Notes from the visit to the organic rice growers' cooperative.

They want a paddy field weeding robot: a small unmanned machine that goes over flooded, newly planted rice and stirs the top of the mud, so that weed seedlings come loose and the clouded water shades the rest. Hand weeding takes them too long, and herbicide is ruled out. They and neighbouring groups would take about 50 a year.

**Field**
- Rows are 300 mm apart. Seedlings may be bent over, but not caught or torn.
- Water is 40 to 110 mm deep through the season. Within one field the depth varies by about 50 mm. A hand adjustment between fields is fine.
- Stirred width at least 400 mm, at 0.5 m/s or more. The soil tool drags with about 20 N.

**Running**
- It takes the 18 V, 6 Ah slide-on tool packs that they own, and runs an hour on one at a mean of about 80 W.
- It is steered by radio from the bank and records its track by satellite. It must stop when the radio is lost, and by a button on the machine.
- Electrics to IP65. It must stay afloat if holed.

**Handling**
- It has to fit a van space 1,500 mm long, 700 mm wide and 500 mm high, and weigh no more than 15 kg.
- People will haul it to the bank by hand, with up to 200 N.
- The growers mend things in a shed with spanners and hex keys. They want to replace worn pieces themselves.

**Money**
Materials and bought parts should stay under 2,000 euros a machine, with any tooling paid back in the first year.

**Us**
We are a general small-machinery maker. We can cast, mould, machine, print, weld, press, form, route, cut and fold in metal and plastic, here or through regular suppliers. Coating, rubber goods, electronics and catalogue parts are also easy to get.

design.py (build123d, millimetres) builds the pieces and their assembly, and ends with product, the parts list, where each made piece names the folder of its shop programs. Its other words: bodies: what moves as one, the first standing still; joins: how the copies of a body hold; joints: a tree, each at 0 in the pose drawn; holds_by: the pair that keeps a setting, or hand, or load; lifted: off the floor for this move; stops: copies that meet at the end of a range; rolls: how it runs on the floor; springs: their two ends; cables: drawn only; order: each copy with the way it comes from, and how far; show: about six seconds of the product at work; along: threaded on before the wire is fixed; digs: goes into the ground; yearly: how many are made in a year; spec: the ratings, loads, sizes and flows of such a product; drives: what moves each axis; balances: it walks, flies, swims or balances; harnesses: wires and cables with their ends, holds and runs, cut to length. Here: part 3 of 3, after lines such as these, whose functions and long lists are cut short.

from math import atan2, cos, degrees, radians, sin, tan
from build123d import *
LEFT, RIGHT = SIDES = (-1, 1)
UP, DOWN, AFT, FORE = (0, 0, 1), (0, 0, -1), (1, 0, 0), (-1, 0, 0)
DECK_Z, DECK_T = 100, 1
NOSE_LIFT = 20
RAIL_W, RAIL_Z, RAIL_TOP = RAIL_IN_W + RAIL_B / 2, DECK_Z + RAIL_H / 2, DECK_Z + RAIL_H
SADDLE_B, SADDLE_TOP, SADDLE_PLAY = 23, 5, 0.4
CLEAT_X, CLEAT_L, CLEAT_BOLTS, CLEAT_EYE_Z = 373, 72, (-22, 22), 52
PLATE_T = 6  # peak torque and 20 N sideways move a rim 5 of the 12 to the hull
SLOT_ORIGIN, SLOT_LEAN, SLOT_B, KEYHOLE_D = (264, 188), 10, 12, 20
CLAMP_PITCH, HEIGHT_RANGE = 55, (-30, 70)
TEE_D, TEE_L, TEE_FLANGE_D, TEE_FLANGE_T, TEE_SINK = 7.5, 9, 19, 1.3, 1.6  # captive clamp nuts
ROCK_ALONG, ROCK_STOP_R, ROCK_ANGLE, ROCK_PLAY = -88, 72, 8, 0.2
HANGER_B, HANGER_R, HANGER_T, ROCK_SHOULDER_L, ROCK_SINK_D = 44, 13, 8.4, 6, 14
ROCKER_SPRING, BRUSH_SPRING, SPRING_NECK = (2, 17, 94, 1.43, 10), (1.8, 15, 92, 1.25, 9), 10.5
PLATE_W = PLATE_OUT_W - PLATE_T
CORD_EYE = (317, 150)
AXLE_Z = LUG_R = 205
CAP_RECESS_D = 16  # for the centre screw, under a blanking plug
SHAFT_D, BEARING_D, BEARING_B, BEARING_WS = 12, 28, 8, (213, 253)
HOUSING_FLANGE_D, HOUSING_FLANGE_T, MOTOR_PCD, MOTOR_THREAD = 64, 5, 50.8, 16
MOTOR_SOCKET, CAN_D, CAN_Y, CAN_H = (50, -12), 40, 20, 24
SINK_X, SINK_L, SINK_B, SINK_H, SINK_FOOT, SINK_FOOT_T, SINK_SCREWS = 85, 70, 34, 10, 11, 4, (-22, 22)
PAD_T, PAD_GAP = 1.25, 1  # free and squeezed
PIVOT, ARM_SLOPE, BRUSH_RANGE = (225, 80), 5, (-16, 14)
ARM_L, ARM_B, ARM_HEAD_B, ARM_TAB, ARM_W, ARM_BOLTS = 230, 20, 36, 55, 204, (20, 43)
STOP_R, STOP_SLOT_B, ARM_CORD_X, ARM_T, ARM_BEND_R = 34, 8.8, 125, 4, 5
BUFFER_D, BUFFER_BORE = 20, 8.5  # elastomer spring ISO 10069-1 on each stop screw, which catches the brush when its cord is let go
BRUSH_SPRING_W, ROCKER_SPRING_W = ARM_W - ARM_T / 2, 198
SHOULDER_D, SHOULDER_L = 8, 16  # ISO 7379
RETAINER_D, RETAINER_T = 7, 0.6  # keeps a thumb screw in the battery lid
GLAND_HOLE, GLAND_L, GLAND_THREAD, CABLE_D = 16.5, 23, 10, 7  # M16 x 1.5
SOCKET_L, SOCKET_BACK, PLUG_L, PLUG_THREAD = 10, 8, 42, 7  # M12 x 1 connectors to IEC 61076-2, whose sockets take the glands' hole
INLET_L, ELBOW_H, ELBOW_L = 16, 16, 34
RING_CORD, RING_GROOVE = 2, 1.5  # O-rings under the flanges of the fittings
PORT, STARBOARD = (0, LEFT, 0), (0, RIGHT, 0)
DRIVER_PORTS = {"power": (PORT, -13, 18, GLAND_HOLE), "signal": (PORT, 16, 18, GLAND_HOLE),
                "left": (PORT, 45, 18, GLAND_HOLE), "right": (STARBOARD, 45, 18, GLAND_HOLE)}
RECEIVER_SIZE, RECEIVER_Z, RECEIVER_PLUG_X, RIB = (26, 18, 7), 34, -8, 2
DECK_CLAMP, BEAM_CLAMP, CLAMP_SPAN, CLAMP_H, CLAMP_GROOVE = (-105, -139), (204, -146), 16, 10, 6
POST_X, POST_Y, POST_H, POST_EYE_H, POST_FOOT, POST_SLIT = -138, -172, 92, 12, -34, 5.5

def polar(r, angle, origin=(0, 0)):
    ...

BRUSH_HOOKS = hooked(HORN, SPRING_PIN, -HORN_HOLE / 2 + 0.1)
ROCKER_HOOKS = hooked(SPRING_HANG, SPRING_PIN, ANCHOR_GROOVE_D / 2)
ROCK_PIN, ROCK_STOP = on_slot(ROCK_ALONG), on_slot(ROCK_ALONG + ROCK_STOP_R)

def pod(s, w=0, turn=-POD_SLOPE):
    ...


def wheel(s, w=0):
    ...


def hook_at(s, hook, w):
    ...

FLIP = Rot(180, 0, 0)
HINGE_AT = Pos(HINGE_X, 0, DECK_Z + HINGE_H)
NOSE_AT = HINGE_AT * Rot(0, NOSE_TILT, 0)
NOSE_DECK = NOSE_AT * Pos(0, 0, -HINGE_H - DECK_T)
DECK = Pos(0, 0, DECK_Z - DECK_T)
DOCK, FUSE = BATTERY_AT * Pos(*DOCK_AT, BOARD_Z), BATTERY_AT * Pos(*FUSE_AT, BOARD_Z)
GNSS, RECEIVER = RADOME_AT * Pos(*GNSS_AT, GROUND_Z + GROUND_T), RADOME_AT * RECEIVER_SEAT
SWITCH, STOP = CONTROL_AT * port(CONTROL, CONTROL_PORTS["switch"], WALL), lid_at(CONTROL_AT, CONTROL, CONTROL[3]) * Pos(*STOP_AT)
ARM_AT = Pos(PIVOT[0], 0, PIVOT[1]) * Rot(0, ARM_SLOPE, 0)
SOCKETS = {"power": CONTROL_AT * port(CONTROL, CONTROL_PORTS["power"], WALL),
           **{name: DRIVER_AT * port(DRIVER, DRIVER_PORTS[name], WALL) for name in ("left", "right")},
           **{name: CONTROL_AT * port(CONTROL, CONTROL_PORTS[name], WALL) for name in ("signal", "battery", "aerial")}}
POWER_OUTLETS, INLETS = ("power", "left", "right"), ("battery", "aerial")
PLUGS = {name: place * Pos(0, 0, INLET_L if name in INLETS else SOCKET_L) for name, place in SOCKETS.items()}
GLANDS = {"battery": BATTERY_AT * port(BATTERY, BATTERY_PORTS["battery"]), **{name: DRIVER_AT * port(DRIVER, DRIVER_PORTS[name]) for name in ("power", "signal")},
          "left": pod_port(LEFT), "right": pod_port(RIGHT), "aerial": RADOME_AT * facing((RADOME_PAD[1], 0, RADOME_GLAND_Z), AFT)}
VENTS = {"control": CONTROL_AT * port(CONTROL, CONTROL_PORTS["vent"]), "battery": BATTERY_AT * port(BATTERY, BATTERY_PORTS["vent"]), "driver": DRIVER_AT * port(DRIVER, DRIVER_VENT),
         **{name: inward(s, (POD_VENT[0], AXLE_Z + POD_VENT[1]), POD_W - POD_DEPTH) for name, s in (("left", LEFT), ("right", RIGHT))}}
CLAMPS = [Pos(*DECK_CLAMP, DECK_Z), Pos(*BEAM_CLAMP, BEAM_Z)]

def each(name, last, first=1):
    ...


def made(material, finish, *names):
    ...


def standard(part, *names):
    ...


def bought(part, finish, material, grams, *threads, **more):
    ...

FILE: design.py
def thread(male, d, pitch, z0, z1, at=(0, 0)):
    return {"male": male, "d": d, "pitch": pitch, "from": [*at, z0], "to": [*at, z1]}


WHITE, PALE, OCHRE, BRIGHT = "#f4f4f6 plastic", "#dfe5e4 plastic", "#d9a548 paint", "aluminium"
BAR_ALLOY, SHEET_ALLOY, TUBE_ALLOY, STAINLESS = "aluminium 6061-T6", "aluminium 5052-H32", "aluminium 6063-T6", "stainless steel 304"
MOTOR = "DC worm gear motor 18 V 50 W, 75:1, 42 rpm, 4 N m, hollow output, with thermal cut-out, {} hand"
TOOL_DOCK = "slide-on dock for 18 V tool battery, 30 A"
SPRING = "extension spring {} x {}, free length {}, {} N/mm, {} N initial tension, {} loops"
MOTOR_THREADS = [thread(False, 6, 1, 0, -MOTOR_THREAD, polar(MOTOR_PCD / 2, a)) for a in (0, 120, 240)]
M16, M16_NUT = thread(True, 16, 1.5, 0, -GLAND_THREAD), thread(False, 16, 1.5, 0, 4)
SOCKET_THREADS = thread(True, 16, 1.5, 0, SOCKET_L), thread(False, 12, 1, SOCKET_L, SOCKET_L - PLUG_THREAD - 1)
INLET_THREADS = thread(True, 16, 1.5, 0, INLET_L / 2), thread(True, 12, 1, INLET_L / 2, INLET_L)
POWER_PINS, SIGNAL_PINS = "T-coded, 12 A 63 V, IP67", "A-coded, 8 pins, 2 A, IP67"

pieces = {
    **made("ASA", "#cfd0cf plastic", "Hull deck", "Nose deck"),
    **made("ASA", "#a48e68 plastic", "Hull skin", "Nose skin", "Tail skin"),
    **made("ASA", "#e6d8b8 plastic", "Tail deck"),
    **made("foam", "#bcd3e0 plastic", "Hull core", "Nose core", "Tail core"),  # rigid closed-cell polystyrene slab (XPS) of 30 kg/m3, not a soft foam
    **made("foam", "light grey rubber", "Control gasket", "Battery gasket", "Driver gasket", "Pod gasket", "Radome gasket"),  # closed-cell EPDM sponge
    **made("ASA", "#f3eedc plastic", "Hinge fork", "Hinge tongue"),
    **made("ASA", "#efc77e plastic", "Rail cap", "Tail clip"),
    **made("ASA", WHITE, "Cleat", "Grip stand", "Hub cap", "Radome", "Cable clamp", "Lead post"),
    **made("ASA", WHITE, "Left pod cover", "Right pod cover", "Battery box", "Battery lid", "Driver box", "Driver lid"),
    **made("ASA", PALE, "Control box", "Control lid"),
    **made("PETG", WHITE, "Skid"),
    **made("HDPE", WHITE, "Left wheel", "Right wheel"),
    **made("acetal (POM)", WHITE, "Slider", "Pivot bush"),
    **made(TUBE_ALLOY, OCHRE, "Left rail", "Right rail", "Brush bar"),
    **made(TUBE_ALLOY, BRIGHT, "Long crush tube", "Short crush tube"),
    **made(TUBE_ALLOY, "#2a72b8 paint", "Grip"),
    **made(BAR_ALLOY, BRIGHT, "Hull sleeve", "Nose sleeve", "Hinge rod", "Upright", "Clamp washer", "Motor saddle", "Bearing housing", "Bearing spacer", "Inner spacer", "Hub"),
    **made(BAR_ALLOY, "#f4f4f6 paint", "Side plate"),
    **made(SHEET_ALLOY, BRIGHT, "Crossbar", "Cross beam", "Left brush arm", "Right brush arm", "Ground plate"),
    **made("stainless steel 303", "stainless steel", "Stub shaft", "Spring anchor"),
    **made("FR4", "green", "Control board", "Driver board"),
    **standard("TAPPING 2.9x9.5", "Board screw", "Dock screw", "Ground plate screw"),
    # The next three sizes have hexagon washer heads
    **standard("TAPPING 3.5x13", "Stand screw", "Radome screw"),
    **standard("TAPPING 3.5x16", "Pod screw"),
    **standard("TAPPING 4.2x13", "Driver box screw"),
    **standard("TAPPING 4.2x16", "Skid screw"),
    **standard("ISO7380 M3x8", "Rod screw"),

    **standard("ISO7380 M4x10", "Motor saddle screw"),
    **standard("ISO7380 M4x12", "Lid screw"),
    **standard("ISO7380 M5x10", "Hub cap screw"),
    **standard("ISO7380 M5x16", "Deck screw", "Beam screw", "Fork screw", "Tongue screw"),
    **standard("ISO7380 M5x20", "Wheel screw"),
    **standard("ISO7380 M5x25", "Upright screw", "Crossbar screw"),
    **standard("ISO7380 M5x30", "Rail screw", "Cleat screw", "Brush screw", "Cable clamp screw"),
    **standard("ISO7380 M5x35", "Saddle screw"),
    **standard("ISO4762 M6x25", "Motor screw"),
    **standard("ISO4762 M6x35", "Anchor screw"),
    **standard("ISO4762 M6x16", "Clamp screw"),
    **standard("ISO7040 M5", "Cleat nut", "Upright nut", "Crossbar nut", "Beam nut", "Brush nut", "Cable clamp nut"),
    **standard("ISO4035 M6", "Pivot nut", "Rock nut", "Anchor nut"),
    **standard("ISO7089 M5", "Wheel washer"),
    "Insert": {"bought": "INSERT M4x8"},
    "Bearing outer ring": {"bought": "BEARING 6001"},  # stainless and sealed on both sides
    "Bearing inner ring": {"bought": "BEARING 6001"},
    "Rod washer": bought("wide washer ISO 7093 M3", "stainless steel", STAINLESS, 0.4),
    "Hub cap washer": bought("wide washer ISO 7093 M5", "stainless steel", STAINLESS, 1.5),
    **{name: bought(f"shoulder screw ISO 7379 {SHOULDER_D} x {length}, M6", "stainless steel", STAINLESS, grams, thread(True, 6, 1, 0, -11))
       for name, length, grams in (("Shoulder screw", SHOULDER_L, 13), ("Rock screw", ROCK_SHOULDER_L, 9.5))},
    **{name: bought("tee nut M6 x 9 with knurled barrel, flange 19", "stainless steel", STAINLESS, 4, thread(False, 6, 1, -TEE_FLANGE_T, TEE_L))
       for name in ("Clamp nut", "Anchor tee nut")},
    "Thermal pad": bought(f"self-adhesive thermal gap pad {SINK_L} x 35 x {PAD_T}, 3 W/mK", "grey rubber", "silicone", 8),
    "Stop buffer": bought(f"elastomer spring ISO 10069-1, polyurethane 90 Shore A, {BUFFER_D} x {BUFFER_BORE} x {SHOULDER_L}", "black rubber", "rubber PU", 4.6),
    "Hub pin": bought("spring pin ISO 8752 4 x 24", "stainless steel", "stainless spring steel 301", 1.5),
    "Bore circlip": bought("circlip DIN 472 28 x 1.2", "stainless steel", "stainless spring steel 301", 2, flexible=True),
    "Shaft circlip": bought("circlip DIN 471 12 x 1", "stainless steel", "stainless spring steel 301", 0.6, flexible=True),
    "Lip seal": bought("double-lip rotary shaft seal 15 x 28 x 7 with stainless spring", "black rubber", "rubber NBR", 5),
    "Flange seal": bought("O-ring 59 x 1.5", "black rubber", "rubber NBR", 0.4),
    "Bonded seal": bought("self-centring bonded seal M6, 11 x 1", "stainless steel", STAINLESS, 0.5),  # a steel ring with a nitrile lip
    **{name: bought(SPRING.format(*sizes, loops), "stainless steel", "stainless spring steel 301", grams)
       for name, sizes, loops, grams in (("Rocker spring", ROCKER_SPRING, "in-line", 37), ("Brush spring", BRUSH_SPRING, "crossed", 29))},
    "Tube plug": bought("ribbed tube plug 15 x 20", "black plastic", "LDPE", 3),
    "Hub plug": bought(f"push-in blanking plug for a {CAP_RECESS_D} hole", WHITE, "LDPE", 0.5),
    "Crossbar knob": bought("fluted knob screw M5 x 12", "black plastic", "PA6", 9, thread(True, 5, 0.8, 0, -12)),
    "Thumb screw": bought("thumb screw M4 x 12", WHITE, "PA6", 3, thread(True, 4, 0.7, 0, -12)),
    "Retaining washer": bought(f"nylon screw retaining washer M4, {RETAINER_D} x {RETAINER_T}", WHITE, "PA6", 0.02),  # its teeth grip the thread
    "Left gearmotor": bought(MOTOR.format("left"), "dark grey paint", "zinc", 560, *MOTOR_THREADS),
    "Right gearmotor": bought(MOTOR.format("right"), "dark grey paint", "zinc", 560, *MOTOR_THREADS),
    "Left gearmotor output": bought(MOTOR.format("left"), "steel", "steel C45", 60),
    "Right gearmotor output": bought(MOTOR.format("right"), "steel", "steel C45", 60),
    "Strip brush": bought("nylon strip brush 450 long in an angled holder", "#6b5644 plastic", "PA6", 130),  # the holder is aluminium
    "Gland": bought("cable gland M16 x 1.5, IP68, for 5 to 10", WHITE, "PA6", 6, M16),
    "Power socket": bought(f"M12 panel socket, female, rear mounting M16, with leads, {POWER_PINS}", "black plastic", "PA6", 8, *SOCKET_THREADS),
    "Signal socket": bought(f"M12 panel socket, female, rear mounting M16, with leads, {SIGNAL_PINS}", "black plastic", "PA6", 8, *SOCKET_THREADS),
    "Supply inlet": bought(f"M12 panel connector, male, rear mounting M16, with leads, {POWER_PINS}", "black plastic", "PA6", 8, *INLET_THREADS),
    "Aerial inlet": bought(f"M12 panel connector, male, rear mounting M16, with leads, {SIGNAL_PINS}", "black plastic", "PA6", 8, *INLET_THREADS),
    **{name: bought(f"M12 cable plug, male, screw terminals, for cable 6 to 8, {pins}", "#3f78b4 plastic", "PA6", 14, thread(True, 12, 1, 0, -PLUG_THREAD))
       for name, pins in (("Power plug", POWER_PINS), ("Signal plug", SIGNAL_PINS))},
    **{name: bought(f"M12 angled cable plug, female, screw terminals, for cable 6 to 8, {pins}", "black plastic", "PA6", 16, thread(False, 12, 1, 0, -PLUG_THREAD))
       for name, pins in (("Supply plug", POWER_PINS), ("Aerial plug", SIGNAL_PINS))},
    **{name: bought("lock nut M16 x 1.5", WHITE, "PA6", 1, M16_NUT) for name in ("Gland nut", "Panel nut", "Socket nut")},
    "Vent": bought("membrane vent plug M16 x 1.5, IP68", "light grey plastic", "PA6", 4, M16),
    "Main switch": bought("sealed toggle switch, IP67, on-off, 15 A 28 V DC", "#5a3a30 plastic", "PA6", 25, thread(True, 12, 0.75, 0, 9)),
    "Switch nut": bought("panel nut M12 x 0.75", "#5a3a30 paint", "brass C360", 3, thread(False, 12, 0.75, 0, 4)),
    **{name: bought(f"O-ring {d} x {RING_CORD}", "black rubber", "rubber NBR", 0.1)
       for name, d in (("Gland seal", 16), ("Panel seal", 16), ("Socket seal", 16), ("Switch seal", 12), ("Button seal", 22))},
    "Stop button": bought("latching emergency stop button 22 mm, IP65, 2 NC, 3 A", "red plastic", "PA6", 35, thread(True, 22, 1, 0, -12)),
    "Stop nut": bought("lock nut M22 x 1", "black plastic", "PA6", 2, thread(False, 22, 1, 0, 4)),
    "Battery": bought("Li-ion tool battery 18 V 6 Ah with protection board and thermistor", "black plastic", "PC-ABS", 670),
    "Battery dock": bought(TOOL_DOCK, "#1d6f78 plastic", "PA6-GF30", 68),
    "Dock contact": bought(TOOL_DOCK, "brass", "brass C260", 1),
    "Fuse holder": bought("blade fuse holder with 10 A fuse", "black plastic", "PA6", 18),
    "GNSS module": bought("GNSS receiver module with patch aerial, and compass and gyro on I2C with pull-ups, 5 V 0.3 W", "#c9b79a plastic", "FR4", 14),
    "Radio receiver": bought("2.4 GHz radio control receiver with chip aerial, 5 V 0.3 W", "black plastic", "ABS", 5),
}

SLEEVES = {"Hull": each("Hull sleeve", 16) + each("Nose sleeve", 12, 7), "Tail": each("Hull sleeve", 20, 17) + each("Nose sleeve", 14, 13), "Nose": each("Nose sleeve", 6)}
BRUSH_TUBES = each("Short crush tube", 12, 9)
HANDS = [(1, LEFT, "Left"), (2, RIGHT, "Right")]


def of_side(name, k, count=1):
    """The copies of a piece on side k, 1 being the left."""
    return each(name, k * count, (k - 1) * count + 1)


def gland_copies(name):
    k = list(GLANDS).index(name) + 1
    return [f"Gland-{k}", f"Gland seal-{k}", f"Gland nut-{k}"]


def vent_copies(name):
    k = list(VENTS).index(name) + 1
    return [f"Vent-{k}", f"Panel seal-{k}", f"Panel nut-{k}"]


SOCKET_OF = dict(zip(SOCKETS, [*each("Power socket", 3), "Signal socket-1", "Supply inlet-1", "Aerial inlet-1"]))
PLUG_OF = dict(zip(SOCKETS, [*each("Power plug", 3), "Signal plug-1", "Supply plug-1", "Aerial plug-1"]))


def socket_copies(name):
    k = list(SOCKETS).index(name) + 1
    return [SOCKET_OF[name], f"Socket seal-{k}", f"Socket nut-{k}"]


def wheel_body(k, hand):
    return [f"{hand} wheel-1", f"{hand} gearmotor output-1", *of_side("Bearing inner ring", k, 2), *of_side("Wheel washer", k, 4), *of_side("Wheel screw", k, 4),
            *(f"{name}-{k}" for name in ("Stub shaft", "Inner spacer", "Shaft circlip", "Hub", "Hub pin", "Hub cap", "Hub cap washer", "Hub cap screw", "Hub plug"))]


CARRIAGE_COUNTS = {"Side plate": 2, "Rock screw": 4, "Rock nut": 4, "Cross beam": 1, "Beam screw": 4, "Beam nut": 4,
                   "Motor saddle": 2, "Motor saddle screw": 4, "Thermal pad": 2,
                   "Bearing housing": 2, "Bearing outer ring": 4, "Bearing spacer": 2, "Bore circlip": 2, "Lip seal": 2, "Left gearmotor": 1, "Right gearmotor": 1,
                   "Motor screw": 6, "Pod gasket": 2, "Left pod cover": 1, "Right pod cover": 1, "Pod screw": 12, "Shoulder screw": 4, "Stop buffer": 2, "Pivot nut": 4, "Anchor nut": 2,
                   "Flange seal": 2, "Bonded seal": 6, "Driver box": 1, "Driver gasket": 1, "Driver lid": 1, "Driver board": 1, "Driver box screw": 4, "Cable clamp nut": 1}
bodies = {
    "frame": ["Hull deck-1"],
    "nose": ["Nose deck-1", "Nose core-1", "Nose skin-1", *each("Nose sleeve", 6), *each("Hinge tongue", 3), *each("Tongue screw", 6)],
    "sliders": [*each("Slider", 2), *each("Clamp washer", 4), *each("Clamp screw", 4), *each("Clamp nut", 4), *each("Anchor tee nut", 2),
                "Spring anchor-2", "Spring anchor-4", "Anchor screw-2", "Anchor screw-4"],
    "carriage": [*(copy for name, count in CARRIAGE_COUNTS.items() for copy in each(name, count)),
                 *(copy for name in DRIVER_PORTS for copy in gland_copies(name)), *vent_copies("driver"),
                 *(copy for name in ("left", "right") for copy in (*vent_copies(name), *socket_copies(name), PLUG_OF[name])),
                 *each("Insert", 8, 5), *each("Lid screw", 8, 5), *each("Board screw", 8, 5), *each("Cable clamp", 4, 3), "Cable clamp screw-2",
                 "Spring anchor-1", "Spring anchor-3", "Anchor screw-1", "Anchor screw-3"],
    "left wheel": wheel_body(1, "Left"),
    "right wheel": wheel_body(2, "Right"),
    "brush": ["Left brush arm-1", "Right brush arm-1", *each("Pivot bush", 2), "Brush bar-1", "Strip brush-1", *BRUSH_TUBES,
              *each("Tube plug", 4, 3), *each("Brush screw", 4), *each("Brush nut", 4)],
}

joins = [
    *([f"{part} core-1", f"{part} {layer}-1", "glue"] for part in SLEEVES for layer in ("deck", "skin")),  # polyurethane adhesive
    *([f"{part} deck-1", f"{part} skin-1", "glue"] for part in SLEEVES),
    *([sleeve, f"{part} {layer}-1", "glue"] for part, sleeves in SLEEVES.items() for sleeve in sleeves for layer in ("core", "deck")),
    # Sealant keeps the crush tubes in place until their screws are in.
    *([tube, f"{hand} rail-1", "glue"] for k, _, hand in HANDS for tube in of_side("Long crush tube", k, 3) + of_side("Short crush tube", k, 4)),
    *([tube, "Brush bar-1", "glue"] for tube in BRUSH_TUBES),
    *([f"Tube plug-{k}", tube, "press"] for k, tube in enumerate(("Left rail-1", "Right rail-1", "Brush bar-1", "Brush bar-1"), 1)),
    *([insert, box, "press"] for k, box in enumerate(("Control box-1", "Driver box-1", "Battery box-1"), 1) for insert in of_side("Insert", k, 4)),  # knurled and heat-set
    *([copy, f"{seat}-{k}", how] for k in (1, 2) for name, count, seat, how in (
        ("Bearing inner ring", 2, "Stub shaft", "press"), ("Lip seal", 1, "Bearing housing", "press"), ("Hub plug", 1, "Hub cap", "press"),
        ("Bore circlip", 1, "Bearing housing", "snap"), ("Shaft circlip", 1, "Stub shaft", "snap"), ("Hub pin", 1, "Stub shaft", "press"),
        ("Clamp nut", 2, "Slider", "press"), ("Anchor tee nut", 1, "Slider", "press"), ("Thermal pad", 1, "Motor saddle", "glue")) for copy in of_side(name, k, count)),
    *([f"Pivot bush-{k}", f"{hand} brush arm-1", "press"] for k, _, hand in HANDS),  # side plate and screw head also shut it in
    # The gaskets are cut from self-adhesive sheet.
    *([f"{box} gasket-1", f"{box} lid-1", "glue"] for box in ("Control", "Battery", "Driver")), ["Radome gasket-1", "Radome-1", "glue"],
    *([f"Pod gasket-{k}", f"{hand} pod cover-1", "glue"] for k, _, hand in HANDS),
    ["Battery-1", "Battery dock-1", "snap"],
    ["GNSS module-1", "Ground plate-1", "glue"], ["Radio receiver-1", "Radome-1", "glue"],  # foam tape
]


def put(names, way=None, travel=40):
    return {"put": [names] if isinstance(names, str) else names, **({"from": list(way), "travel": travel} if way else {})}


def group(name, *steps):
    return {"group": name, "steps": list(steps)}


def spot(place, x=0, y=0, z=0):
    return [round(v, 2) for v in (place * Pos(x, y, z)).position]


def way_of(place, sign=1):
    return [round(sign * v, 4) for v in Plane(place).z_dir]


def fit_sealed(place, fitting, seal, nut, travel=12):
    """A fitting takes its O-ring, goes through the wall and gets its nut from the other side."""
    return (group("sealed " + fitting, put(fitting), put(seal, way_of(place, -1))),
            put("@sealed " + fitting, way_of(place), travel + 3), put(nut, way_of(place, -1), travel))


def fit_gland(name):
    return fit_sealed(GLANDS[name], *gland_copies(name))


def fit_vent(name):
    return fit_sealed(VENTS[name], *vent_copies(name))


def fit_socket(name):
    return fit_sealed(SOCKETS[name] * FLIP, *socket_copies(name), INLET_L if name in INLETS else SOCKET_L)


def plug_in(*names):
    return [put(PLUG_OF[name], way_of(PLUGS[name]), 12) for name in names]


def float_group(part, place=DECK):
    return group(part.lower(), put(f"{part} skin-1"), *(put(names, way_of(place), 50) for names in (f"{part} core-1", SLEEVES[part], f"{part} deck-1")))


def drive_group(k, s, hand):
    out, inside = (0, s, 0), (0, -s, 0)
    bearings = [[f"Bearing outer ring-{n}", f"Bearing inner ring-{n}"] for n in (2 * k - 1, 2 * k)]
    return group(f"{hand} drive", put(f"Bearing housing-{k}"), put(bearings[0], out, 60), put([f"Bearing spacer-{k}", f"Inner spacer-{k}"], out, 50),
                 put(bearings[1], out), put(f"Bore circlip-{k}", out), put(f"Stub shaft-{k}", out, 90), put(f"Shaft circlip-{k}", inside),
                 put(f"Lip seal-{k}", out, 50), put(f"Flange seal-{k}", inside), put(f"Side plate-{k}", inside),
                 put(f"Motor saddle-{k}", inside), put(of_side("Motor saddle screw", k, 2), inside), put(f"Thermal pad-{k}", inside),
                 put([f"{hand} gearmotor-1", f"{hand} gearmotor output-1"], inside), put(of_side("Bonded seal", k, 3), out), put(of_side("Motor screw", k, 3), out),
                 group(f"{hand} slider", put(f"Slider-{k}"), put(of_side("Clamp nut", k, 2), inside), put(f"Anchor tee nut-{k}", out)),
                 put(f"@{hand} slider", out), put(of_side("Rock screw", k, 2), out), put(of_side("Rock nut", k, 2), inside),
                 put(of_side("Spring anchor", k, 2), inside), put(of_side("Anchor screw", k, 2), inside), put(f"Anchor nut-{k}", out))


def clamp_slider(k, s):
    return put(of_side("Clamp washer", k, 2), (0, s, 0)), put(of_side("Clamp screw", k, 2), (0, s, 0))


def close_pod(k, s, hand):
    inside = (0, -s, 0)
    return (group(f"{hand} pod", put(f"{hand} pod cover-1"), *fit_gland(hand.lower()), *fit_vent(hand.lower()), put(f"Pod gasket-{k}", (0, s, 0))),
            put(f"@{hand} pod", inside, 50), put(of_side("Pod screw", k, 6), (0, s, 0)))


def both_sides(name, count=1, inside=False, travel=40):
    return [put(of_side(name, k, count), (0, -s if inside else s, 0), travel) for k, s, _ in HANDS]


ARM_WAY = [round(v, 4) for v in Plane(ARM_AT).x_dir]
# Screws in tapped metal get medium threadlocker, except those of lids, crossbar and height clamps; heads that bear on plastic are done up to 0.7 N m.
order = [
    float_group("Hull"), put("@hull"), put(each("Hinge fork", 3), UP), put(each("Fork screw", 6), UP),
    *(group(f"{hand} rail", put(f"{hand} rail-1"), put(f"Tube plug-{k}", AFT), put(of_side("Long crush tube", k, 3), DOWN), put(of_side("Short crush tube", k, 4), (0, -s, 0)),
            put(f"Upright-{k}", (0, -s, 0)), put(of_side("Upright screw", k, 2), (0, -s, 0)), put(of_side("Upright nut", k, 2), (0, s, 0))) for k, s, hand in HANDS),
    put("@Left rail", UP), put(each("Rail screw", 2), UP),
    *(drive_group(*hand) for hand in HANDS),
    group("driver box", put("Driver box-1"), put(each("Insert", 8, 5), UP), *fit_socket("left"), *fit_socket("right"), *fit_gland("power"), *fit_gland("signal"),
          *fit_vent("driver"), put("Driver board-1", UP, 50), put(each("Board screw", 8, 5), UP)),
    *(group(f"{hand} arm", put(f"{hand} brush arm-1"), put(f"Pivot bush-{k}", (0, s, 0))) for k, s, hand in HANDS),
    group("brush", put("Brush bar-1"), put("Tube plug-3", PORT), put("Tube plug-4", STARBOARD), put(BRUSH_TUBES, ARM_WAY),
          put("Strip brush-1", ARM_WAY), put(each("Brush screw", 4), ARM_WAY),
          put("@Left arm", [-v for v in ARM_WAY]), put("@Right arm", [-v for v in ARM_WAY]), put(each("Brush nut", 4), [-v for v in ARM_WAY])),
    group("carriage", put("Cross beam-1"), put("@Left drive", PORT), put("@Right drive", STARBOARD), *both_sides("Beam screw", 2), *both_sides("Beam nut", 2, True),
          put("@driver box", UP), put(each("Driver box screw", 4), DOWN), *plug_in("left", "right"),
          *(step for hand in HANDS for step in close_pod(*hand)),
          put("@brush", DOWN, 70), *both_sides("Stop buffer", inside=True), *both_sides("Shoulder screw", 2, True), *both_sides("Pivot nut", 2),
          *both_sides("Brush spring", inside=True), *both_sides("Rocker spring", inside=True, travel=25)),
    {"put": ["@carriage"], "path": [[0, 3, 0], [0, 0, 350]]}, *clamp_slider(1, LEFT),
    put("@Right rail", STARBOARD, 80), *clamp_slider(2, RIGHT), put(each("Rail screw", 5, 4), UP),
    put("Crossbar-1", UP), *both_sides("Crossbar screw", 2), *both_sides("Crossbar nut", 2, True),
    float_group("Tail"), put("@tail", DOWN, 20), put(["Rail screw-3", "Rail screw-6"], UP), put(each("Crossbar knob", 2), UP),
    group("grip", put("Grip-1"), put("Grip stand-1", PORT), put("Grip stand-2", STARBOARD)),
    put("@grip", UP), put(each("Stand screw", 2), FORE), put(each("Stand screw", 4, 3), AFT),
    put(each("Rail cap", 2) + each("Tail clip", 2), UP), put(each("Saddle screw", 4), UP),
    put("Cleat-1", UP), put(each("Cleat screw", 2), PORT), put(each("Cleat nut", 2), STARBOARD, 12),
    float_group("Nose", NOSE_DECK), group("flap", put("@nose"), put(each("Hinge tongue", 3), way_of(NOSE_AT)), put(each("Tongue screw", 6), way_of(NOSE_AT))),
    put("@flap", FORE), put("Hinge rod-1", PORT, 440), *both_sides("Rod washer"), *both_sides("Rod screw"),
    group("battery box", put("Battery box-1"), put(each("Insert", 12, 9), UP), put(each("Skid", 4, 3), DOWN), put(each("Skid screw", 8, 5), DOWN), *fit_gland("battery"),
          *fit_vent("battery"), put(["Battery dock-1", *each("Dock contact", 2), "Fuse holder-1"], UP, 90), put(each("Dock screw", 6), UP)),
    put("@battery box", UP, 200), put(each("Deck screw", 8, 5), UP, 20),
    group("control box", put("Control box-1"), put(each("Insert", 4), UP), put(each("Skid", 2), DOWN), put(each("Skid screw", 4), DOWN),
          put("Control board-1", UP, 100), put(each("Board screw", 4), UP), *(step for name in ("signal", "power", *INLETS) for step in fit_socket(name)), *fit_vent("control")),
    put("@control box", UP, 150), put(each("Deck screw", 4), UP), *fit_sealed(SWITCH * FLIP, "Main switch-1", "Switch seal-1", "Switch nut-1", 26),
    put(["Cable clamp-1", "Cable clamp-3", "Lead post-1"], UP), put("Deck screw-9", UP), *plug_in("battery", "aerial", "power", "signal"),
    put(["Cable clamp-2", "Cable clamp-4"], UP), put(each("Cable clamp screw", 2), UP), {"put": ["Cable clamp nut-1"], "path": [[0, 0, -20], [0, -20, 0], [0, 0, -100]]},
    group("aerial", put("Ground plate-1"), put("GNSS module-1", UP)),
    group("radome", put("Radome-1"), put("@aerial", DOWN, 110), put(each("Ground plate screw", 2), DOWN), *fit_gland("aerial"),
          {"put": ["Radio receiver-1"], "path": [[10, 0, 0], [0, 0, -70]]}, put("Radome gasket-1", DOWN)),
    {"put": ["Battery-1"], "path": [[0, -86, 0], [0, 0, 100]]},
    group("control lid", put("Control lid-1"), put("Control gasket-1", DOWN), *fit_sealed(STOP, "Stop button-1", "Button seal-1", "Stop nut-1", 34)),
    *(group(f"{box} lid", put(f"{box} lid-1"), put(f"{box} gasket-1", DOWN)) for box in ("Battery", "Driver")),
    put("@Driver lid", UP), put("@control lid", UP), put(each("Retaining washer", 4), UP), put("@Battery lid", UP),
    put(each("Lid screw", 8) + each("Thumb screw", 4), UP), put("@radome", UP), put(each("Radome screw", 6), UP),
    *both_sides("Hub"), *(put(f"Hub pin-{k}", way_of(wheel(s) * Rot(90 * s, 0, 0))) for k, s, _ in HANDS),
    put("Left wheel-1", PORT), put("Right wheel-1", STARBOARD), *both_sides("Wheel washer", 4), *both_sides("Wheel screw", 4),
    *both_sides("Hub cap"), *both_sides("Hub cap washer"), *both_sides("Hub cap screw"), *both_sides("Hub plug"),
]

# Supply rails: VBAT, 18 V from the pack through the 10 A fuse; VSW behind the main switch; VM behind the relay, 5.6 A running and 11 A for seconds;
# VAUX, 18 V behind the 0.5 A resettable fuse, for stop circuit, precharge and converter; +5V, 1 A, from the converter on the control board.
# Left and right motor: bridges Q1 to Q6 and Q7 to Q12 of the driver board, 2.8 A running and 5.5 A peak, by the motor cables.
# The driver board gets VM by the drive power cable, and its commands by the signal cable, which brings both motor currents back.
# Stop button: J4 of the control board. One contact feeds the relay's coil and the precharge, so that it cuts VM, and the controller reads it;
# the other lies in ENABLE, so that the bridges go off even if the relay sticks. The controller drops both when the radio is lost.
# Radio receiver, and GNSS module with compass and gyro: J6 of the control board, by the blue aerial lead. There are no brakes and no encoders: the worms hold.
# Each cable leaves its own housing by a gland and ends in a sealed plug, which is screwed on after threading, at the bench.
# The screens are joined to GND in the plugs
SIGNALS = ["GND", "ENABLE", "PWM_L", "DIR_L", "PWM_R", "DIR_R", "IS_L", "IS_R"]
AERIAL_NETS = ["+5V", "SCL", "GND", "SDA", "RC", "GNSS_TX", "GNSS_RX", "GND"]
STOP_NETS = ["RUN", "MCU_ENABLE", "VAUX", "STOP"]
CORE_COLOURS = ["white", "brown", "green", "yellow", "grey", "pink", "blue", "red"]  # DIN 47100
HEAVY = {"size": "1.25 mm2", "kind": "2x1.25 black flex cable", "d": 6.5, "plug": "M12 power", "pitch": 5}
FINE = {"size": "0.25 mm2", "kind": "8x0.25 black screened flex cable", "d": 6.8, "plug": "M12 8", "pitch": 1.5}
FINE_BLUE = {**FINE, "kind": "8x0.25 blue screened flex cable"}
MOTOR_AMPS = 2.8
SUPPLY_AMPS = 2 * MOTOR_AMPS + 0.2
# Each cable's kind, and its cores as (net, colour, amps) in the order of the pins
CABLES = {"battery": (HEAVY, [("GND", "black", SUPPLY_AMPS), ("VBAT", "red", SUPPLY_AMPS)]),
          "power": (HEAVY, [("GND", "black", 2 * MOTOR_AMPS), ("VM", "red", 2 * MOTOR_AMPS)]),
          **{hand.lower(): (HEAVY, [(f"M{hand[0]}1", "red", MOTOR_AMPS), (f"M{hand[0]}2", "black", MOTOR_AMPS)]) for _, _, hand in HANDS},
          "signal": (FINE, [(net, colour, 0.02) for net, colour in zip(SIGNALS, CORE_COLOURS)]),
          "aerial": (FINE_BLUE, [(net, colour, 0.1) for net, colour in zip(AERIAL_NETS, CORE_COLOURS)])}
GRIP_AT, STRIP_AT = 15, -12  # along a gland, from the wall
CABLE_BOW = 370  # free between deck and beam, for height setting and rocking together


def header(board, ref):
    return {"board": f"{board} board-1", "ref": ref}


def terminal(copy, by, place, at, out, row, **more):
    turn = Rot(*place.orientation)
    return {"on": copy, "by": by, "at": spot(place, *at), "out": spot(turn, *out), "row": spot(turn, *row), **more}


def loose_cores(cable, a, b, cores=None):
    """Wires from the cores of a cable at end a to the pins of end b, in turn."""
    kind, nets = CABLES[cable]
    return [[nets[k - 1][0], f"{a}.{k}", f"{b}.{pin}", f"{kind['size']} {nets[k - 1][1]}", nets[k - 1][2]] for pin, k in enumerate(cores or range(1, len(nets) + 1), 1)]


def socket_leads(name, cable, board_end, length, after):
    leads = terminal(SOCKET_OF[cable], "lead", SOCKETS[cable], (0, 0, -SOCKET_BACK), DOWN, AFT, pitch=CABLES[cable][0]["pitch"])
    return {"name": name, "after": after, "ends": {"socket": leads, "board": board_end}, "runs": [["socket", length, "board"]], "wires": loose_cores(cable, "socket", "board")}


def pigtail(name, cable, body, after, outside, ends, inside, wires=None, holds=None):
    """A cable from its plug, along the run outside, to its gland; the jacket ends just behind that, and the cores go on to the ends."""
    (kind, cores), gland = CABLES[cable], GLANDS[cable]
    *leaves, gender = ((-ELBOW_L, 0, ELBOW_H), FORE, "female") if cable in INLETS else ((0, 0, PLUG_L), UP, "male")
    return {"name": name, "after": after,
            "ends": {"plug": terminal(SOCKET_OF[cable], kind["plug"], PLUGS[cable], *leaves, STARBOARD, drawn=PLUG_OF[cable], fitted_in_place=True,
                                      keyed=f"{gender}, and reaches no other socket that fits it"),
                     "strip": {"by": "strip", "at": spot(gland, z=STRIP_AT), "along": way_of(gland), "body": body}, **ends},
            "holds": {"gland": {"by": gland_copies(cable)[0], "at": spot(gland, z=GRIP_AT), "along": way_of(gland)}, **(holds or {})},
            "runs": [["plug", *outside, "gland", GRIP_AT - STRIP_AT, "strip"], *inside],
            "wires": wires or loose_cores(cable, "strip", *ends),
            "cables": [{"kind": kind["kind"], "d": kind["d"], "from": "plug", "to": "strip",
                        "cores": [[net, str(k), str(k), colour, amps] for k, (net, colour, amps) in enumerate(cores, 1)]}]}


def clamped(s):
    """The holds in one groove of the clamps on deck and beam."""
    return {name: {"by": f"Cable clamp-{2 * k + 1}", "at": spot(CLAMPS[k], 0, s * CLAMP_SPAN / 2, CLAMP_H), "along": AFT} for k, name in enumerate(("deck", "beam"))}


def motor_cable(s, hand):
    x, y = MOTOR_SOCKET
    plug = terminal(f"{hand} gearmotor-1", "JST VH 2", pod(s, PLATE_W), (x, -s * y, -CAN_H), AFT, STARBOARD)
    return pigtail(f"{hand} motor", hand.lower(), "carriage", PLUG_OF["right"], [185, [240, s * 181, 228]], {"motor": plug}, [["strip", 145, "motor"]])


LAST_PLUG = PLUG_OF["signal"]
harnesses = [
    socket_leads("Left motor socket", "left", header("Driver", "J3"), 65, "Board screw-8"),
    socket_leads("Right motor socket", "right", header("Driver", "J4"), 65, "Board screw-8"),
    socket_leads("Supply inlet", "battery", header("Control", "J1"), 80, "Panel nut-1"),
    socket_leads("Drive power socket", "power", header("Control", "J3"), 75, "Panel nut-1"),
    socket_leads("Drive signal socket", "signal", header("Control", "J5"), 75, "Panel nut-1"),
    socket_leads("Aerial inlet", "aerial", header("Control", "J6"), 85, "Panel nut-1"),
    motor_cable(LEFT, "Left"),
    motor_cable(RIGHT, "Right"),
    pigtail("Drive power", "power", "carriage", LAST_PLUG, [170, "deck", CABLE_BOW, [70, -134, 200], "beam", 60], {"board": header("Driver", "J1")}, [["strip", 68, "board"]], holds=clamped(1)),
    pigtail("Drive signals", "signal", "carriage", LAST_PLUG, [220, "deck", CABLE_BOW, [70, -150, 200], "beam", 97], {"board": header("Driver", "J2")}, [["strip", 64, "board"]], holds=clamped(-1)),
    pigtail("Battery", "battery", "frame", LAST_PLUG, [63],
            {"dock": terminal("Battery dock-1", "lead", DOCK, (-34, 45, 14), FORE, UP, pitch=6),
             **{end: terminal("Fuse holder-1", "spade 6.3", FUSE, (x, 0, 20), UP, STARBOARD) for end, x in (("in", 13), ("out", -13))}},
            [["out", 95, "strip"], ["dock", 150, "strip"], ["dock", 70, "in"]],
            [[net, a, b, f"{HEAVY['size']} {colour}", SUPPLY_AMPS]
             for net, a, b, colour in (("PACK", "dock.2", "in.1", "red"), ("VBAT", "out.1", "strip.2", "red"), ("GND", "dock.1", "strip.1", "black"))]),
    pigtail("Aerial lead", "aerial", "frame", "Battery-1", [145, "post", 265, [-128, -60, 300]],
            {"gnss": terminal("GNSS module-1", "JST PA 6", GNSS, (0, 0, -4), DOWN, STARBOARD),
             "radio": terminal("Radio receiver-1", "JST PA 3", RECEIVER, (RECEIVER_PLUG_X, 0, RECEIVER_SIZE[2]), UP, STARBOARD)},
            [["strip", 48, "gnss"], ["strip", 88, "radio"]],
            loose_cores("aerial", "strip", "gnss", (1, 7, 6, 2, 4, 3)) + loose_cores("aerial", "strip", "radio", (1, 8, 5)),
            {"post": {"by": "Lead post-1", "at": [POST_X, POST_Y, DECK_Z + POST_H - POST_EYE_H / 2], "along": UP}}),
    {"name": "Main switch", "after": "Deck screw-9",
     "ends": {"switch": terminal("Main switch-1", "spade 6.3", SWITCH, (0, 0, -18), DOWN, STARBOARD, pitch=12), "board": header("Control", "J2")},
     "runs": [["switch", 112, "board"]],
     "wires": [[net, f"switch.{k}", f"board.{k}", f"{HEAVY['size']} red", SUPPLY_AMPS] for k, net in ((1, "VBAT"), (2, "VSW"))]},
    {"name": "Stop button", "after": "@Driver lid",
     "ends": {"button": terminal("Stop button-1", "solder", STOP, (0, 0, -32), DOWN, AFT, pitch=4), "board": header("Control", "J4")},
     "runs": [["button", 160, "board"]],
     "wires": [[net, f"button.{k}", f"board.{k}", "AWG22 yellow", 0.2] for k, net in enumerate(STOP_NETS, 1)]},
]

CLEAT_EYE = Pos(CLEAT_X, SADDLE_B / 2 - RAIL_W, DECK_Z + CLEAT_EYE_Z)
PLATE_EYE, ARM_EYE = Pos(CORD_EYE[0], -PLATE_W - PLATE_T / 2, CORD_EYE[1]), ARM_AT * Pos(ARM_CORD_X, ARM_T - ARM_W)

product = {
    "name": "Paddy field weeding robot",
    "yearly": 50,
    "pieces": pieces,
    "bodies": bodies,
    "joins": joins,
    "joints": [
        {"name": "height", "type": "slide", "on": "frame", "moves": "sliders", "at": [SLOT_ORIGIN[0], 0, SLOT_ORIGIN[1]],
         "axis": [sin(radians(SLOT_LEAN)), 0, cos(radians(SLOT_LEAN))], "range": list(HEIGHT_RANGE), "holds_by": ["Clamp washer-1", "Upright-1"],
         "lifted": True},  # set by hand with the hull on trestles or afloat
        {"name": "rocker", "type": "hinge", "on": "sliders", "moves": "carriage", "at": [ROCK_PIN[0], 0, ROCK_PIN[1]], "axis": [0, 1, 0], "range": [-ROCK_ANGLE, ROCK_ANGLE],
         "holds_by": "load", "lifted": True},  # the wheels stand on the mud; it drops to its stop when the robot is lifted
        *({"name": f"{hand.lower()} wheel", "type": "hinge", "on": "carriage", "moves": f"{hand.lower()} wheel", "at": [0, s * BEARING_WS[1], AXLE_Z], "axis": [0, -1, 0]}
          for _, s, hand in HANDS),
        {"name": "brush", "type": "hinge", "on": "carriage", "moves": "brush", "at": spot(ARM_AT), "axis": [0, -1, 0], "range": list(BRUSH_RANGE),
         "holds_by": "load", "lifted": True},  # the mud holds it against its springs; it drops to its stop when lifted, and also in hollows
        {"name": "nose", "type": "hinge", "on": "frame", "moves": "nose", "at": spot(HINGE_AT), "axis": [0, 1, 0], "range": [0, NOSE_LIFT], "holds_by": "load"},
    ],
    "stops": [*({"joint": "height", "at": end, "between": ["Slider-1", "Upright-1"]} for end in HEIGHT_RANGE),
              *({"joint": "rocker", "at": s * ROCK_ANGLE, "between": ["Rock screw-2", "Slider-1"]} for s in SIDES),
              *({"joint": "brush", "at": end, "between": ["Left brush arm-1", "Stop buffer-1"]} for end in BRUSH_RANGE),
              *({"joint": "nose", "at": end, "between": ["Hinge tongue-2", "Hinge fork-2"]} for end in (0, NOSE_LIFT))],
    "springs": [{"copy": f"{name}-{k}", "from": [body, hook_at(s, hooks[0], w)], "to": ["carriage", hook_at(s, hooks[1], w)]} for k, s, _ in HANDS
                for name, body, hooks, w in (("Brush spring", "brush", BRUSH_HOOKS, BRUSH_SPRING_W), ("Rocker spring", "sliders", ROCKER_HOOKS, ROCKER_SPRING_W))],
    "drives": [{"joint": f"{hand.lower()} wheel", "by": [f"{hand} gearmotor-1", f"{hand} gearmotor output-1"], "rated": 4, "peak": 8, "speed": 252} for _, _, hand in HANDS],
    "rolls": {"along": [-1, 0, 0], "wheels": [["left wheel", "Left wheel-1"], ["right wheel", "Right wheel-1"]]},  # in mud they slip by about 30%
    "balances": True,  # it floats, and the wheels only drive; on land it rests on wheels and tail
    "digs": ["Strip brush-1", "Brush bar-1", "Left wheel-1", "Right wheel-1"],
    "harnesses": harnesses,
    # The lift cord runs from the cleat through the side plate's eye to the left brush arm; its knots and slack tail are left off
    "cables": [{"d": 3, "finish": "white cord", "through": [
        ["frame", spot(CLEAT_EYE), STARBOARD], ["frame", spot(CLEAT_EYE, -7, 6), FORE],
        ["carriage", spot(PLATE_EYE, 7, -8), FORE], ["carriage", spot(PLATE_EYE), STARBOARD], ["carriage", spot(PLATE_EYE, 5, 6.5, -8), [0.3, 0, -1]],
        ["brush", spot(ARM_EYE, -2, 5, 8), [0.3, 0, -1]], ["brush", spot(ARM_EYE), PORT]]}],
    "order": order,
    "show": [{"move": {"height": 50, "brush": -10}, "seconds": 1}, {"move": {"height": 0, "brush": 0}, "seconds": 1},
             {"move": {"roll": 430, "rocker": 6, "brush": 10, "nose": 12}, "seconds": 1.4, "steady": True},
             {"move": {"roll": 860, "rocker": -4, "brush": -7, "nose": 0}, "seconds": 1.4, "steady": True},
             {"move": {"roll": 1290, "rocker": 0, "brush": 0}, "seconds": 1.4, "steady": True}],
    "spec": {"grams": 10000, "size": [1355, 620, 410], "volts": 18, "watts": 80, "ip": 65, "run_hours": 1,
             "loads": [{"on": "Strip brush-1", "newtons": 20, "way": [1, 0, 0]}, {"on": "Grip-1", "newtons": 200, "way": [0.8, 0, 0.6]},
                       {"joint": "left wheel", "newton_metres": 8}, {"joint": "right wheel", "newton_metres": 8}]},
}
